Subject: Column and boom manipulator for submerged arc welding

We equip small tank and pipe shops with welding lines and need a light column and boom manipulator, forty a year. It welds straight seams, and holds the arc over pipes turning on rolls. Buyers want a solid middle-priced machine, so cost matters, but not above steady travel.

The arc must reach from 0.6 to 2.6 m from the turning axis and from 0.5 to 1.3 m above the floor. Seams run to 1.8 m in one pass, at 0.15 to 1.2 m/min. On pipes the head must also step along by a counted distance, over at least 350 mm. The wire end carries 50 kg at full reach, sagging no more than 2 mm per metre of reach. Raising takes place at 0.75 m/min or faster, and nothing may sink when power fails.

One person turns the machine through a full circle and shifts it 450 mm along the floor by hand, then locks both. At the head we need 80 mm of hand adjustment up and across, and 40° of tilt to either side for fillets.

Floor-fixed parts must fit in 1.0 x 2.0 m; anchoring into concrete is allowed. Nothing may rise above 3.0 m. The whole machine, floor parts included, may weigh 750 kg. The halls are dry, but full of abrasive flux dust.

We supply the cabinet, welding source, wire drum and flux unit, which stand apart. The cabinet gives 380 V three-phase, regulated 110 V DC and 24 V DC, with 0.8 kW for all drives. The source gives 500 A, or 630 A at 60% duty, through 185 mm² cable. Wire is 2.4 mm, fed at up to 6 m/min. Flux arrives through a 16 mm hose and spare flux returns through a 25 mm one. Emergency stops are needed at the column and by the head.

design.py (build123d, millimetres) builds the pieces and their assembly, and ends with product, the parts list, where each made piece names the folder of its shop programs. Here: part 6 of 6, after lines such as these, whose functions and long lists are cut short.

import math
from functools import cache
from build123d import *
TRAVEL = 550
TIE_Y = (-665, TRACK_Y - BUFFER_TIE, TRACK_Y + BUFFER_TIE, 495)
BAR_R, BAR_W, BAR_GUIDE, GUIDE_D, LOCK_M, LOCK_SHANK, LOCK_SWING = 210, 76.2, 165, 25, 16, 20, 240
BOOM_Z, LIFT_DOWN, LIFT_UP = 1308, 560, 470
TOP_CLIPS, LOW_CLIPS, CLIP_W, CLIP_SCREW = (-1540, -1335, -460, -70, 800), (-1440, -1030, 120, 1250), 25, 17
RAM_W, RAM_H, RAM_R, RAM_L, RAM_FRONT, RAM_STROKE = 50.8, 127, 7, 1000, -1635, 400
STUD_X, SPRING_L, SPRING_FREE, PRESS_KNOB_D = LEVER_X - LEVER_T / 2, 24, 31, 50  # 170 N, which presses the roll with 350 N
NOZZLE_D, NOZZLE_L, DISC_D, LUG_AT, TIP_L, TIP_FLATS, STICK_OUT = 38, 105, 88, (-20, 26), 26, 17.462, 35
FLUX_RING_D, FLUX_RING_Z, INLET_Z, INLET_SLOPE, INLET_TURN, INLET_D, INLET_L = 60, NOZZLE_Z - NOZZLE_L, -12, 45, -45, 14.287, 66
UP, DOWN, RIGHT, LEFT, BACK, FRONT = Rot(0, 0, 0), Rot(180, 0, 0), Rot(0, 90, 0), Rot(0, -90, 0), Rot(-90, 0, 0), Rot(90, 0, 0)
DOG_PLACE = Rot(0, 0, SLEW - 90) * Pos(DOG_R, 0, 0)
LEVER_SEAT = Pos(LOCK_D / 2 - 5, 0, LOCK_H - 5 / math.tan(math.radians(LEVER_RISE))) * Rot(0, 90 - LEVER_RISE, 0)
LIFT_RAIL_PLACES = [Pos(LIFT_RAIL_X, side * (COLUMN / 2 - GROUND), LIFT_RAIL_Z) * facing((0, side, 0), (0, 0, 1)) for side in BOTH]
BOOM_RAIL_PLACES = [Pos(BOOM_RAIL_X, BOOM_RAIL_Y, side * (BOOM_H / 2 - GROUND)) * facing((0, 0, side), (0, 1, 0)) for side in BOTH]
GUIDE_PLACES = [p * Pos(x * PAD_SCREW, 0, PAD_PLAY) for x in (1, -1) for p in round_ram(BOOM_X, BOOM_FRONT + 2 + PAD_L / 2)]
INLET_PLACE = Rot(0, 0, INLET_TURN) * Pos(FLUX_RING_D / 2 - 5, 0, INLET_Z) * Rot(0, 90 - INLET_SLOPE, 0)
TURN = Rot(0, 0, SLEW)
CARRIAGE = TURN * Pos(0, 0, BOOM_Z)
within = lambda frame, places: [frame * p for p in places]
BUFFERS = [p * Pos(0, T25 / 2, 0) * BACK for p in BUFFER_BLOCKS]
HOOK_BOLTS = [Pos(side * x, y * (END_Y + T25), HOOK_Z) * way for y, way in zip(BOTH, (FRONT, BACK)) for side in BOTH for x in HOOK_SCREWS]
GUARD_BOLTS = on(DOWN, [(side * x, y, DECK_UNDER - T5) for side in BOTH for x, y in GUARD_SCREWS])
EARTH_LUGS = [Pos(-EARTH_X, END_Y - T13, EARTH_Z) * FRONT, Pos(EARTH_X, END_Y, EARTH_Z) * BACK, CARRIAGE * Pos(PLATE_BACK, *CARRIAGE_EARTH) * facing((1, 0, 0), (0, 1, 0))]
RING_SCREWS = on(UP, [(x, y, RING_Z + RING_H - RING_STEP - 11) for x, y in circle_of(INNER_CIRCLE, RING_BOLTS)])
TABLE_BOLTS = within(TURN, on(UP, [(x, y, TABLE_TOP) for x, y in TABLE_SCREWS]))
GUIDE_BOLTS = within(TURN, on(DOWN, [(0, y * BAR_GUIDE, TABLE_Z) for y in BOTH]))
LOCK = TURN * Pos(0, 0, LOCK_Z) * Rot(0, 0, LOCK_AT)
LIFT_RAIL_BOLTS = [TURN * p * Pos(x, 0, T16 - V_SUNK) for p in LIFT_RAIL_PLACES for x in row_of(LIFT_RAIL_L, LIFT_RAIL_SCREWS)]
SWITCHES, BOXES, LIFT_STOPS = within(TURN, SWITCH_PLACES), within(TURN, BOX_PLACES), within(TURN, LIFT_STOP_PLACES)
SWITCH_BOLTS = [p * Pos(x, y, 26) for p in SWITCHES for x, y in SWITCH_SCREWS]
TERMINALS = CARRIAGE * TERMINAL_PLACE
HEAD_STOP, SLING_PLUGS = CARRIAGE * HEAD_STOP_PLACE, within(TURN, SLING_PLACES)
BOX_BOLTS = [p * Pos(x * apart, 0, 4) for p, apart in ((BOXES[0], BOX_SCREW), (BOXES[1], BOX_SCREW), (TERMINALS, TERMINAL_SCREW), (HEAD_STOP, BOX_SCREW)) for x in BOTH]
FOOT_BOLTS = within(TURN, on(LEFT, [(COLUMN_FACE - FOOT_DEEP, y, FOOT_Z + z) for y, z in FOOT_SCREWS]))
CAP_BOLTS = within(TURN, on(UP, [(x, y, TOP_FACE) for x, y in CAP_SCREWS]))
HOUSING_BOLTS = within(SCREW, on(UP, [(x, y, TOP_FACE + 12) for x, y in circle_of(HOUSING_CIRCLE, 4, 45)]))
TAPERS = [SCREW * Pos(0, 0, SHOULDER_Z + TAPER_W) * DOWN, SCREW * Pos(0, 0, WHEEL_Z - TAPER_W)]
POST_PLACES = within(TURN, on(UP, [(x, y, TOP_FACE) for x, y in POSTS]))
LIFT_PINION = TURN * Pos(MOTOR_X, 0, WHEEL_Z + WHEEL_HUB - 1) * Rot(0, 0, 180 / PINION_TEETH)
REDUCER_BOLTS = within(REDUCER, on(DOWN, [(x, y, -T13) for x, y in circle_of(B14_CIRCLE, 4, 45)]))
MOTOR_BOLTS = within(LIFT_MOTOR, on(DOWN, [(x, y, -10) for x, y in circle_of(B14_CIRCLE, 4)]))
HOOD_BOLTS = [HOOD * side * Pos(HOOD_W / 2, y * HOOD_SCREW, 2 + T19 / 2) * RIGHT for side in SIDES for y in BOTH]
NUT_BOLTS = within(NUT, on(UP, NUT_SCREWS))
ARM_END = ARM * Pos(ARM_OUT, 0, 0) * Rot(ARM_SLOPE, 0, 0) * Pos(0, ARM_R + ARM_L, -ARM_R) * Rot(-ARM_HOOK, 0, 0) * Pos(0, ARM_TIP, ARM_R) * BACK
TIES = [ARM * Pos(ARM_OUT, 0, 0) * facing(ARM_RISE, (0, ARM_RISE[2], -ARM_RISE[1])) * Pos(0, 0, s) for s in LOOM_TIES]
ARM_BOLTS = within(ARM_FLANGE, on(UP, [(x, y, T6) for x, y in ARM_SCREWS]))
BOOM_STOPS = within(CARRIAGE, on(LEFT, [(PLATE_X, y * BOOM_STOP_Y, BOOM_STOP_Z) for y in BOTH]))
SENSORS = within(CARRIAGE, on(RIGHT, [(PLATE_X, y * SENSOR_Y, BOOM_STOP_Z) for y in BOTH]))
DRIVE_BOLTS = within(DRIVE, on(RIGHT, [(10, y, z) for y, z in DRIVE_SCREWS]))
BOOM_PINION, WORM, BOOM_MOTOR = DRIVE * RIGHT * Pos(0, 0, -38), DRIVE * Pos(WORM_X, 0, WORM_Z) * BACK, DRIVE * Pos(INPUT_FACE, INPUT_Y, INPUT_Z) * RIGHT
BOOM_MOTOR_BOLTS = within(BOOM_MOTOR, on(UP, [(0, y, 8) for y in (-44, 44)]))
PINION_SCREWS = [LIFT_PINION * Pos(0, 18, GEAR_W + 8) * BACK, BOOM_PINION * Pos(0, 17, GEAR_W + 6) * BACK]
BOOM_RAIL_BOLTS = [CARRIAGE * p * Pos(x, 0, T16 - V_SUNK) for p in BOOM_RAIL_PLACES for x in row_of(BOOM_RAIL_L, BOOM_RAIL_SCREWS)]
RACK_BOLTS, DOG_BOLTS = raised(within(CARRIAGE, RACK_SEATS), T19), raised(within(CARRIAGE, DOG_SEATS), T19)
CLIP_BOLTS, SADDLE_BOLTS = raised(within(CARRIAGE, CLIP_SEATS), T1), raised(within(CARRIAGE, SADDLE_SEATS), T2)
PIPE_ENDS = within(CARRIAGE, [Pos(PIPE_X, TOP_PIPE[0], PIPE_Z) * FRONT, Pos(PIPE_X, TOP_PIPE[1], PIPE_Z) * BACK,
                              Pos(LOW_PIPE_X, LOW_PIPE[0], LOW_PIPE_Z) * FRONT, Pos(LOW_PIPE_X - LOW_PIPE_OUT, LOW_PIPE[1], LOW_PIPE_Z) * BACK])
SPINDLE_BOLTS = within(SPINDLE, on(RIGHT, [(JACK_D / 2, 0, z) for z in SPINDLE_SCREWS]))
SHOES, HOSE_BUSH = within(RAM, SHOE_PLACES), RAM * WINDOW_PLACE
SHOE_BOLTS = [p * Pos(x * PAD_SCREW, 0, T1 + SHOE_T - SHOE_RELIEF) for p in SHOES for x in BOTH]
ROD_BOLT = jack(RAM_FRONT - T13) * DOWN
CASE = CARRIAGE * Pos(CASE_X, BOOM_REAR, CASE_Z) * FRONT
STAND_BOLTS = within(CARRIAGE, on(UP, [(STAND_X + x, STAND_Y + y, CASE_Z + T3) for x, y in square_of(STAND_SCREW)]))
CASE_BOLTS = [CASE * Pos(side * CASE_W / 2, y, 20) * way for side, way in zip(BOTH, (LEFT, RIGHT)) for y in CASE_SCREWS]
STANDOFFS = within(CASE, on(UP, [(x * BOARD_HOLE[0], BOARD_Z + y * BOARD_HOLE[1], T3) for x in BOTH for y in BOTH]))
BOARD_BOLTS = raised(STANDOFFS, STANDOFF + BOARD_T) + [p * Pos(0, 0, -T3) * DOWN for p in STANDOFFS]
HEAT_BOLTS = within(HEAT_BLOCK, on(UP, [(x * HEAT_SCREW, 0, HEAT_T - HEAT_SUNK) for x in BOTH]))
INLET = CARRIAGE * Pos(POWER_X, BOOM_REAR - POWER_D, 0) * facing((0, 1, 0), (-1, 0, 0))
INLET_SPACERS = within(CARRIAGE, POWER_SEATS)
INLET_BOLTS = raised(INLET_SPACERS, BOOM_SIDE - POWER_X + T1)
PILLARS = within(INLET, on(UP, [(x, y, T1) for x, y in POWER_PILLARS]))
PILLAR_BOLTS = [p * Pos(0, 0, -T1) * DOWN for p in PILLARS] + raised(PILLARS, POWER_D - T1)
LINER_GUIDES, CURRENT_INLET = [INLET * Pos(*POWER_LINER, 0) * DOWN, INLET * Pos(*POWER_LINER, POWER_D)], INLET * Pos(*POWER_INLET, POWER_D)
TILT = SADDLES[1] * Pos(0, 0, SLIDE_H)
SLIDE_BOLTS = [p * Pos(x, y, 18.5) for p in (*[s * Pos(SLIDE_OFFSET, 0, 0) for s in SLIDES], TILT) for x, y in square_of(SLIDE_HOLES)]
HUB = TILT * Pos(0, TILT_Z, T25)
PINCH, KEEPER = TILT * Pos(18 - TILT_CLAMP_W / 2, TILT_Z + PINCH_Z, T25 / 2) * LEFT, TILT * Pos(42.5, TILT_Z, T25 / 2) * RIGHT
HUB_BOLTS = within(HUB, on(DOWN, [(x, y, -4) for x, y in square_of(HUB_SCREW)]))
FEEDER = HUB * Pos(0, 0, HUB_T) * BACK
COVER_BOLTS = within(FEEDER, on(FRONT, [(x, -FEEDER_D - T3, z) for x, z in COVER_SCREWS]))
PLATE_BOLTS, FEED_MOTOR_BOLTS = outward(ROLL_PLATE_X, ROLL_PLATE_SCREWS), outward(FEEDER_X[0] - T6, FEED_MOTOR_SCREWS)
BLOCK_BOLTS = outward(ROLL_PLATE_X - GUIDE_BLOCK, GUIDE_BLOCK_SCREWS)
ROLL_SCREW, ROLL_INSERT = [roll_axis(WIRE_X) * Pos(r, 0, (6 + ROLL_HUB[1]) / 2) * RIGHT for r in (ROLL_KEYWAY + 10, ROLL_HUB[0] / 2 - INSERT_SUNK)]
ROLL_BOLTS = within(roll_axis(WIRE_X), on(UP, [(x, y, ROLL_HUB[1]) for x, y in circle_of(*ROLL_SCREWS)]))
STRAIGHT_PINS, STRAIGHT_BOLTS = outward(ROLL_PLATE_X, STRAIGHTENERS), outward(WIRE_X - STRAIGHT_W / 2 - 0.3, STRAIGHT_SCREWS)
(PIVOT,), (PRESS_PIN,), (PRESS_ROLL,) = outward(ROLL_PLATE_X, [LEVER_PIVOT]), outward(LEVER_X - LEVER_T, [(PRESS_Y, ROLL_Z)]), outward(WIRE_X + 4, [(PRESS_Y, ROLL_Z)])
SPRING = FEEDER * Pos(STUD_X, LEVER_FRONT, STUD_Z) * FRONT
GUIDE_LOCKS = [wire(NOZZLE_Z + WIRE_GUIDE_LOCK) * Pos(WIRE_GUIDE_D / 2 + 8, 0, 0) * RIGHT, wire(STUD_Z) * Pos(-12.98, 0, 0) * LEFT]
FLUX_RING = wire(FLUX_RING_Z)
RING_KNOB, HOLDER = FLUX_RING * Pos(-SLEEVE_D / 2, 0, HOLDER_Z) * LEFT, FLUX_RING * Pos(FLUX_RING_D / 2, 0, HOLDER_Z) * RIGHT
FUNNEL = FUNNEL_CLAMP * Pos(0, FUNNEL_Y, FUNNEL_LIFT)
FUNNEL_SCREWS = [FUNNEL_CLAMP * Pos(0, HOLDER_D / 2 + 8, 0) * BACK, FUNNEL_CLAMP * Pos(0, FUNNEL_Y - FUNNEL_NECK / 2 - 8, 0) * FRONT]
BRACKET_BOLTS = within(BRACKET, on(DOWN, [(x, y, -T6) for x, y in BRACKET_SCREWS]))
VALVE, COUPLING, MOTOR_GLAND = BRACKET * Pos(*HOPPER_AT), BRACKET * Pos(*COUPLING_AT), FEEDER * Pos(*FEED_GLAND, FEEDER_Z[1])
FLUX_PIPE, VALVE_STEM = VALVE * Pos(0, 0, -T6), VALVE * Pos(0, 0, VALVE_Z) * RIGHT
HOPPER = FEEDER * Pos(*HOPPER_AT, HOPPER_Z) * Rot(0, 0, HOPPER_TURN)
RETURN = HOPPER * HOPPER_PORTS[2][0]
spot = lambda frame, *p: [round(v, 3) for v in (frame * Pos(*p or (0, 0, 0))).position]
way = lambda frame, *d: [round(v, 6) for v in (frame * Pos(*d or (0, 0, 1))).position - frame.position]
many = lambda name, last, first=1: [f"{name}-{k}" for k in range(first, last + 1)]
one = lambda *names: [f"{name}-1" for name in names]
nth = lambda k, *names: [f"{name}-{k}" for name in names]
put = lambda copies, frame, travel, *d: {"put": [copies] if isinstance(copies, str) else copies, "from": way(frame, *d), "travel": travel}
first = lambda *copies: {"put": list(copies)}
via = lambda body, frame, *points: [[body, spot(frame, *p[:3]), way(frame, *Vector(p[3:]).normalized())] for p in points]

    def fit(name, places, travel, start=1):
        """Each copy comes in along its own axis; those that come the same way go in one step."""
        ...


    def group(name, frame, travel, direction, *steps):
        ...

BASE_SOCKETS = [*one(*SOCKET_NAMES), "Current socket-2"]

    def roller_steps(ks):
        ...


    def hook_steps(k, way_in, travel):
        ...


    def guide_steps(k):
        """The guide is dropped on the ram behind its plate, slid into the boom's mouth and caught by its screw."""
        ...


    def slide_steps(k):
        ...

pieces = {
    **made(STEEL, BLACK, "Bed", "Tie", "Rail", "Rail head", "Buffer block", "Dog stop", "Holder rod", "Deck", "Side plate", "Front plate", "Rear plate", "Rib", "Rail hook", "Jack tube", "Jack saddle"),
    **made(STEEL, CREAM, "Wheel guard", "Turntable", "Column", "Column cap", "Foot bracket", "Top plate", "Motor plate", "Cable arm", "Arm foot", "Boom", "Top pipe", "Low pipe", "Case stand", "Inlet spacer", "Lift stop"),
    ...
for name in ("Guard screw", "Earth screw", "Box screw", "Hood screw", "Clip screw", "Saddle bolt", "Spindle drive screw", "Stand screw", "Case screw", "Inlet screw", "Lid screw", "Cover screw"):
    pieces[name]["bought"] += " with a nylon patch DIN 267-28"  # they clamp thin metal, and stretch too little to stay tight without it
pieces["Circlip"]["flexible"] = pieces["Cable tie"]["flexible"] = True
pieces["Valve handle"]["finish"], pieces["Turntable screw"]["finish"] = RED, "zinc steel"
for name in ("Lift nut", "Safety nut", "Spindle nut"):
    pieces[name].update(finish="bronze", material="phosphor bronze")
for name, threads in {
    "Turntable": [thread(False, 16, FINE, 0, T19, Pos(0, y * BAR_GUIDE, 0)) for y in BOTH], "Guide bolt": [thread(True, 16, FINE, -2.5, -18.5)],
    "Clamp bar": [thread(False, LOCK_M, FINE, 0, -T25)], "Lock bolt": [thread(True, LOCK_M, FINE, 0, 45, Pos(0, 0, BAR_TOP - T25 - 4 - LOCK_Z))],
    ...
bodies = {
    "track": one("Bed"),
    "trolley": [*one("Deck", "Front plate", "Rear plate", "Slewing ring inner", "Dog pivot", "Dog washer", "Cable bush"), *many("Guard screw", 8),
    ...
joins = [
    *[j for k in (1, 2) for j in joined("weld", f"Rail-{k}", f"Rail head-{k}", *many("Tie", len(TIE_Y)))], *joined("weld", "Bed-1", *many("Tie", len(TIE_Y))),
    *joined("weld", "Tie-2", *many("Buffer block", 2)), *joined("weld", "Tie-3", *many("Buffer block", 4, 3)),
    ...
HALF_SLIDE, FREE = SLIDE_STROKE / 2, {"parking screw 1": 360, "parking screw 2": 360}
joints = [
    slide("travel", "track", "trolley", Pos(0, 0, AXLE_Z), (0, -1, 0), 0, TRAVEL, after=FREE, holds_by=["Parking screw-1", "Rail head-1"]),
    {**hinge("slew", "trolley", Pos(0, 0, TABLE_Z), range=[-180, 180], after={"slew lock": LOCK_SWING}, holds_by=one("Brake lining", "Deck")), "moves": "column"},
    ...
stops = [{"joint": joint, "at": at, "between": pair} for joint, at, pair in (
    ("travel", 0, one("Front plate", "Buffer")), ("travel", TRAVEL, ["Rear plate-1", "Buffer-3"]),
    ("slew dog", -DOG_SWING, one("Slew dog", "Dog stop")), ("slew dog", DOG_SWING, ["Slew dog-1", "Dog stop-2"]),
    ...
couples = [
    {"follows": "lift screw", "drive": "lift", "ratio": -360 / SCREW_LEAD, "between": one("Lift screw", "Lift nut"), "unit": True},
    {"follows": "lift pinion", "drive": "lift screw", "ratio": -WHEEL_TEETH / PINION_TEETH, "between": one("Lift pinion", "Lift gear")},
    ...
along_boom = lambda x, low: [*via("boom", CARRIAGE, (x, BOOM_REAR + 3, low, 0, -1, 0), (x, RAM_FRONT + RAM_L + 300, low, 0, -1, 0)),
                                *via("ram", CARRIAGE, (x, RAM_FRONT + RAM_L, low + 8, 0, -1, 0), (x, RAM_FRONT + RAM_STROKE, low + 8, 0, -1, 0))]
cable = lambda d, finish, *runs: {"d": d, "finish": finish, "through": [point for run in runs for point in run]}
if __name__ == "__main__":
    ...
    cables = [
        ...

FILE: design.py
        cable(16, "#3b3d30 rubber", along_boom(8, -60), via("ram", CARRIAGE, (6, -1420, -10, -0.1, -1, 0.2), (-6, -1545, 13, 0, -1, 0), (20, -1592, 13, 0.84, -0.54, 0), (80, -1656, 58, 0.1, -1, 0.6)),
              via("head", FEEDER, (0, 62, 78, -1, 0, 0)), via("head", RETURN, (0, 0, 22, 0, 0, -1))),  # supply hose
    ]

    order = [
        first("Bed-1"), put(many("Tie", len(TIE_Y)), UP, 60), put("Rail-1", UP, 80, -1, 0, 0), put("Rail-2", UP, 80, 1, 0, 0), put(many("Rail head", 2), UP, 40),
        put(many("Buffer block", 4), UP, 70), *fit("Buffer", BUFFERS, 30),
        *group("chassis", UP, 120, (0, 0, 1),
               first("Deck-1"), put(many("Side plate", 2), DOWN, 150), put(many("Rib", 2), DOWN, 150), put(one("Front plate", "Rear plate"), DOWN, 170), put(many("Dog stop", 2), DOWN, 170),
               {"put": ["Slew dog-1"], "path": [[270 * v for v in way(DOG_PLACE, -1, 0, 0)], [0, 0, 60]]}, put("Dog washer-1", UP, 60, 1, 0, 0), put("Dog pivot-1", DOWN, 170), *roller_steps(range(1, 5)),
               put("Wheel guard-1", UP, 100, -1, 0, 0), put("Wheel guard-2", UP, 100, 1, 0, 0), *fit("Guard screw", GUARD_BOLTS, 150), put(BASE_SOCKETS, BACK, 40),
               put("Cable bush-1", BACK, 20), *fit("Earth lug", EARTH_LUGS[:2], 20), *fit("Earth screw", EARTH_LUGS[:2], 25),
               put(one("Slewing ring inner", "Slewing ring outer"), UP, 50), *fit("Ring screw", RING_SCREWS, 60),
               *group("mast", UP, 60, (0, 0, 1), first("Turntable-1"), put("Column-1", UP, 50), put("Column cap-1", UP, 40), *fit("Lift stop", LIFT_STOPS, 30), put("Cable bush-2", DOWN, 20)), *fit("Turntable screw", TABLE_BOLTS, 60),
               put(one("Lock bearing washer", "Lock bearing"), UP, 20), *group("lock", UP, 120, (0, 0, 1), first("Lock bolt-1"), put("Lock lever-1", LOCK * LEVER_SEAT, 30)), put("Lock circlip-1", DOWN, 230),
               *group("bar", DOWN, 170, (0, 0, 1), first("Clamp bar-1"), put(many("Brake lining", 2), UP, 20)), *fit("Guide bolt", GUIDE_BOLTS, 220)),
        *[s for k in (1, 2) for s in hook_steps(k, FRONT, TRAVEL + 80) + hook_steps(k + 2, BACK, 80)],
        *fit("Hook bolt", HOOK_BOLTS, 50), *fit("Sling hole plug", SLING_PLUGS, 20),
        *fit("Lift rail", within(TURN, LIFT_RAIL_PLACES), 40), *fit("Lift rail screw", LIFT_RAIL_BOLTS, 30),
        put("Foot bracket-1", TURN, 60, -1, 0, 0), *fit("Foot screw", FOOT_BOLTS, 80),
        *group("saddle", UP, 1800, (0, 0, 1),
               first("Carriage plate-1"), put([*many("Roller block", 4), *one("Switch cam", "Stop finger", "Nut shelf")], TURN, 60, 1, 0, 0), put("Pinion guard-1", TURN, 30, -1, 0, 0), *roller_steps(range(5, 13)),
               *group("screw set", TURN, 170, (1, 0, 0), first(*one("Lift screw", "Lift nut", "Safety nut")), put(one("Foot bearing inner", "Foot bearing outer"), DOWN, 120), put("Taper bearing cone-1", UP, 110),
                      *group("thrust bearing", UP, 110, (0, 0, 1), first("Bearing housing-1"), *fit("Taper bearing cup", TAPERS, 30), put("Top plate-1", DOWN, 40), *fit("Housing screw", HOUSING_BOLTS, 40)),
                      put("Taper bearing cone-2", UP, 80)),
               put("Nut pad-1", TURN, 80, -1, 0, 0), *fit("Nut washer", NUT_BOLTS, 20), *fit("Nut screw", NUT_BOLTS, 50),
               *fit("Boom stop screw", BOOM_STOPS, 30), *fit("Boom limit sensor", SENSORS, 40)),
        *fit("Top plate screw", CAP_BOLTS, 50), *fit("Lift stop screw", LIFT_STOPS, 40),
        *[put(nth(k, "Limit switch", "Switch lever"), p, 40) for k, p in enumerate(SWITCHES, 1)], *fit("Switch screw", SWITCH_BOLTS, 50),
        put(one("Column junction box", "Emergency stop station"), BOXES[0], 40), put("Carriage junction box-1", TERMINALS, 40), *fit("Box screw", BOX_BOLTS[:6], 90),
        put("Earth lug-3", EARTH_LUGS[2], 20), put("Earth screw-3", EARTH_LUGS[2], 25),
        put("Gear key-1", TURN, 20, 1, 0, 0), put("Lift gear-1", UP, 70), put("Locknut-1", UP, 25), *fit("Motor post", POST_PLACES, 100),
        *group("lift drive", UP, 70, (0, 0, 1), first(*one("Lift reducer", "Lift reducer output", "Lift reducer input")), put(one("Lift motor", "Lift rotor"), UP, 60), *fit("Motor screw", MOTOR_BOLTS, 30),
               put("Motor plate-1", DOWN, 70), *fit("Reducer screw", REDUCER_BOLTS, 60), put("Lift pinion key-1", LIFT_PINION, 20, 1, 0, 0), put("Lift pinion-1", DOWN, 50), put("Pinion set screw-1", PINION_SCREWS[0], 20)),
        *fit("Post screw", POST_PLACES, 130),
        *group("hood", UP, 500, (0, 0, 1), first("Hood half-1"), put("Hood half-2", TURN, 30, 0, 1, 0)), *fit("Hood screw", HOOD_BOLTS, 20),
        *group("beam", TURN, 2150, (0, 1, 0),
               first("Boom-1"), put("Case stand-1", UP, 40), *fit("Inlet spacer", INLET_SPACERS, 30), put("Boom plug-1", TURN, 30, 0, 1, 0),
               *fit("Boom rail", within(CARRIAGE, BOOM_RAIL_PLACES), 30), *fit("Boom rail screw", BOOM_RAIL_BOLTS, 30), put("Rack-1", TURN, 30, 1, 0, 0), *fit("Rack screw", RACK_BOLTS, 35),
               *group("top conduit", UP, 60, (0, 0, 1), first("Top pipe-1"), put(many("Pipe clip", len(TOP_CLIPS)), UP, 60)),
               *group("low conduit", DOWN, 60, (0, 0, 1), first("Low pipe-1"), put(many("Low pipe clip", len(LOW_CLIPS)), DOWN, 60)),
               put("Cable clip-1", DOWN, 20), *fit("Clip screw", CLIP_BOLTS, 15), *fit("Pipe bush", PIPE_ENDS[:2], 20), *fit("Low pipe bush", PIPE_ENDS[2:], 20),
               *group("jack", TURN, 60, (-1, 0, 0), first("Jack tube-1"), put(many("Jack saddle", 3), TURN, 60, -1, 0, 0),
                      *group("push rod", TURN, 700, (0, -1, 0), first(*one("Spindle drive", "Spindle", "Spindle nut")), put("Jack rod-1", TURN, 450, 0, -1, 0), put("Jack bush-1", TURN, 280, 0, -1, 0), put("Rod plug-1", TURN, 40, 0, -1, 0)),
                      *fit("Spindle drive screw", SPINDLE_BOLTS, 20), put("Jack cap-1", TURN, 40, 0, 1, 0)),
               *fit("Saddle bolt", SADDLE_BOLTS, 20),
               *group("inlet", INLET, 80, (0, 0, 1), first("Inlet box-1"), put("Hose guide-1", LINER_GUIDES[0], 25), put("Gland nut M16-2", INLET, 70), *fit("Lid pillar", PILLARS, 70), *fit("Lid screw", PILLAR_BOLTS[:2], 20)),
               *fit("Inlet screw", INLET_BOLTS, 30),
               *group("lid", INLET, 70, (0, 0, 1), first("Inlet lid-1"), put(["Hose guide-2", "Welding cable gland-1"], INLET, 25), put(["Gland nut M16-3", "Gland nut M40-1"], INLET, 70, 0, 0, -1)),
               *fit("Lid screw", PILLAR_BOLTS[2:], 20, 3),
               *group("case", UP, 60, (0, 0, 1), first("Case chassis-1"), put("Earth screw-4", CASE, 20, 0, 0, -1), put("Earth lug-4", CASE, 20), put("Earth nut-1", CASE, 20),
                      put(one("Jack hose gland", "Loom gland", "Small gland", "Stop lead gland"), DOWN, 25), put(one("Gland nut M24", "Gland nut M32", "Gland nut M16", "Gland nut M12"), UP, 30)),
               *fit("Stand screw", STAND_BOLTS, 30), put("Heat block-1", CASE, 100), *fit("Heat block screw", HEAT_BOLTS, 15), put("Thermal pad-1", CASE, 100),
               *fit("Board pillar", STANDOFFS, 30), *fit("Board screw", BOARD_BOLTS[4:], 15, 5), put("Driver board-1", CASE, 100), *fit("Board screw", BOARD_BOLTS[:4], 15),
               put("Case cover-1", CASE, 110), *fit("Case screw", CASE_BOLTS, 15)),
        put(many("Boom dog", 2), TURN, 30, 1, 0, 0), *fit("Dog screw", DOG_BOLTS, 35),
        *group("boom drive", TURN, 60, (1, 0, 0), first(*one("Boom reducer", "Boom reducer output", "Boom reducer worm", "Boom reducer input")), put(one("Boom motor", "Boom rotor"), BOOM_MOTOR, 40),
               *fit("Boom motor screw", BOOM_MOTOR_BOLTS, 30), put("Boom pinion key-1", BOOM_PINION, 20, 1, 0, 0), put("Boom pinion-1", BOOM_PINION, 45, 0, 0, -1), put("Pinion set screw-2", PINION_SCREWS[1], 20)),
        *fit("Drive screw", DRIVE_BOLTS, 40),
        *group("arm", TURN, 40, (1, 0, 0), first("Cable arm-1"), put("Arm foot-1", TURN, 20, -1, 0, 0)), *fit("Arm screw", ARM_BOLTS, 30), put("Arm plug-1", ARM_END, 20),
        {"put": many("Cable tie", len(TIES)), "in_place": "tied"},
        *group("inner arm", TURN, RAM_L + 20, (0, -1, 0), first("Ram-1"), put("Ram plate-1", TURN, 30, 0, -1, 0), put("Hose bush-1", HOSE_BUSH, 20),
               *fit("Shoe shim", SHOES, 20), *fit("Ram shoe", SHOES, 20), *fit("Shoe screw", SHOE_BOLTS, 20)),
        *[s for k in range(1, len(GUIDE_PLACES) + 1) for s in guide_steps(k)], {"put": ["Ram wiper-1"], "in_place": "opened"},
        put("Head stop station-1", HEAD_STOP, 40), *fit("Box screw", BOX_BOLTS[6:], 90, 7), put("Rod screw-1", ROD_BOLT, 45), *slide_steps(1), *slide_steps(2),
        *group("collar", TILT, 40, (0, 0, 1), first("Tilt clamp-1"), put("Tilt pin-1", TILT, 35), put("Pinch screw-1", PINCH, 65)), *fit("Slide bolt", SLIDE_BOLTS[8:], 45, 9),
        *group("feeder", TILT, 50, (0, 0, 1), first("Feeder case-1"), put("Tilt hub-1", HUB, 30, 0, 0, -1), *fit("Hub washer", HUB_BOLTS, 30), *fit("Hub screw", HUB_BOLTS, 50), put("Small gland-2", UP, 25),
               *group("feed drive", FEEDER, 120, (-1, 0, 0), first("Motor insulator-1"), put(one("Feed motor", "Feed motor shaft"), FEEDER, 70, 1, 0, 0), *fit("Feed motor screw", FEED_MOTOR_BOLTS, 60),
                      put("Roll key-1", FEEDER, 15, 0, 1, 0)),

               put("Roll plate-1", FEEDER, 60, -1, 0, 0), *fit("Roll plate screw", PLATE_BOLTS, 30), put("Feeder cover-1", FEEDER, 20, 0, -1, 0), *fit("Cover screw", COVER_BOLTS, 20),
               *group("roll", FEEDER, 35, (-1, 0, 0), first("Roll hub-1"), put("Roll insert-1", ROLL_INSERT, 15), put("Feed roll-1", FEEDER, 25, 1, 0, 0), *fit("Roll screw", ROLL_BOLTS, 30)), put("Roll set screw-1", ROLL_SCREW, 20),
               *group("outlet", FEEDER, 60, (-1, 0, 0), first("Outlet block-1"), put("Disc pin-1", DOWN, 20)), put("Inlet block-1", FEEDER, 60, -1, 0, 0), *fit("Block screw", BLOCK_BOLTS, 55),
               *group("lever", FEEDER, 50, (-1, 0, 0), first("Pressure lever-1"), put("Pressure pin-1", PRESS_PIN, 25), put(one("Pressure bearing inner", "Pressure bearing outer"), PRESS_PIN, 20), put("Pressure circlip-1", PRESS_PIN, 10)),
               put("Lever pivot-1", PIVOT, 40), put("Pressure stud-1", SPRING, 50), put("Pressure spring-1", SPRING, 45), put("Pressure knob-1", SPRING, 45),
               *[s for k, p in enumerate(STRAIGHT_PINS, 1) for s in group(f"straightener {k}", p, 30, (0, 0, 1), first(f"Straightener pin-{k}"), put(nth(k, "Straightener bearing inner", "Straightener bearing outer"), p, 15))],
               *fit("Straightener screw", STRAIGHT_BOLTS, 40),
               put("Current disc-1", DOWN, 30),
               *group("nozzle", DOWN, 70, (0, 0, 1), first("Contact tube-1"), put("Contact tip-1", DOWN, 25), put("Wire guide-1", UP, 150), put("Guide set screw-1", GUIDE_LOCKS[0], 25)),
               put("Cable lug-1", DOWN, 150), put("Lug washer-1", DOWN, 150), put("Lug bolt-1", DOWN, 150), put("Nozzle sleeve-1", DOWN, 55),
               *group("flux ring", DOWN, 65, (0, 0, 1), first("Flux ring-1"), put("Flux inlet-1", FLUX_RING * INLET_PLACE, 35), put("Holder rod-1", HOLDER, 25)), put("Ring knob-1", RING_KNOB, 25),
               put("Hopper bracket-1", DOWN, 25), *fit("Bracket screw", BRACKET_BOLTS, 25), put("Hose coupling-1", COUPLING, 40),
               put("Liner fitting-1", UP, 45), put("Guide set screw-2", GUIDE_LOCKS[1], 25), put("Welding wire-1", UP, 400),
               *group("pot", UP, 50, (0, 0, 1), first(*one("Flux valve", "Valve handle")), put("Hopper-1", UP, 40)), put("Flux pipe-1", DOWN, 35),  # the hopper's neck has no room to turn on the head
               *group("cap", UP, 20, (0, 0, 1), first("Hopper cap-1"), put("Vent filter-1", UP, 10)), put("Return fitting-1", RETURN, 20),
               *group("suction", HOLDER, 110, (0, 0, 1), first("Funnel clamp-1"), put("Suction funnel-1", DOWN, 55), put("Funnel set screw-2", FUNNEL_SCREWS[1], 15)), put("Funnel set screw-1", FUNNEL_SCREWS[0], 15)),
        put("Hub keeper-1", KEEPER, 30),
    ]

    product = {
        "name": "Z22 column and boom welding manipulator",
        "yearly": 40,
        "pieces": pieces, "bodies": bodies, "joins": joins, "joints": joints, "stops": stops, "couples": couples, "cables": cables, "order": order,
        "followers": [*[{"joint": f"switch lever {k}", "between": [f"Switch lever-{k}", "Switch cam-1"], "toward": -1} for k in (1, 2)], {"joint": "slew dog", "between": one("Slew dog", "Clamp bar"), "pushed": True}],
        "springs": [{"copy": "Pressure spring-1", "from": ["pressure lever", spot(SPRING)], "to": ["head", spot(SPRING, 0, 0, SPRING_L)]}],
        "drives": [
            {"joint": "lift", "by": one("Lift motor", "Lift rotor"), "rated": 10000, "peak": 18000, "speed": 14, "brake": True},  # 3.75 N m x 10, screw 30% efficient
            {"joint": "boom", "by": one("Boom motor", "Boom rotor"), "rated": 2000, "peak": 3500, "speed": 20},  # 0.76 N m x 150, worms 38% efficient
            {"joint": "ram", "by": one("Spindle drive", "Spindle"), "rated": 1000, "peak": 1400, "speed": 10},
            {"joint": "wire feed", "by": one("Feed motor", "Feed motor shaft"), "rated": 200, "peak": 260, "speed": 100},
        ],
        "tools": [{"on": "Contact tip-1", "at": spot(FLUX_RING, 0, 0, -TIP_L), "payload_kg": 50}],
        "carries": [{"on": ["Contact tip-1"], "newtons": 500}],
        "stands": False, "mounted": [*many("Rail", 2), "Bed-1"],  # eight floor anchors through the ties hold them down
        "show": [
            {"move": {**FREE, "slew lock": LOCK_SWING}, "seconds": 0.4},
            {"move": {"travel": 300, "slew": 70, "lift": LIFT_UP, "boom": -700}, "seconds": 1.6},
            {"move": {"lift": -LIFT_DOWN, "ram": 250, "head height": -20, "head cross": 25, "head tilt": 15, "flux valve": 90}, "seconds": 1.2},
            {"move": {"boom": 500, "wire feed": 25}, "seconds": 2.2, "steady": True},
            {"move": {"travel": 0, "slew": 0, "lift": 0, "boom": 0, "ram": 0, "head height": 0, "head cross": 0, "head tilt": 0, "wire feed": 0, "flux valve": 0}, "seconds": 1.4},
        ],
        "spec": {
            "grams": 650000,
            "volts": 380, "watts": 800,
            "flows": [
                {"of": "welding flux", "bar": 0, "in": spot(HOPPER, 0, 0, 60), "out": spot(FLUX_PIPE, 0, 0, -10), "open": {"flux valve": 90}, "bore": 10},
                {"of": "welding flux", "bar": 0, "in": spot(FLUX_RING * INLET_PLACE, 0, 0, INLET_L - 2), "out": spot(FLUX_RING, 15, 0, -26), "bore": 10},
                {"of": "air", "bar": 0, "in": spot(FUNNEL, 0, 0, -8), "out": spot(FUNNEL, 0, 0, 10), "bore": 16},
            ],
        },
    }
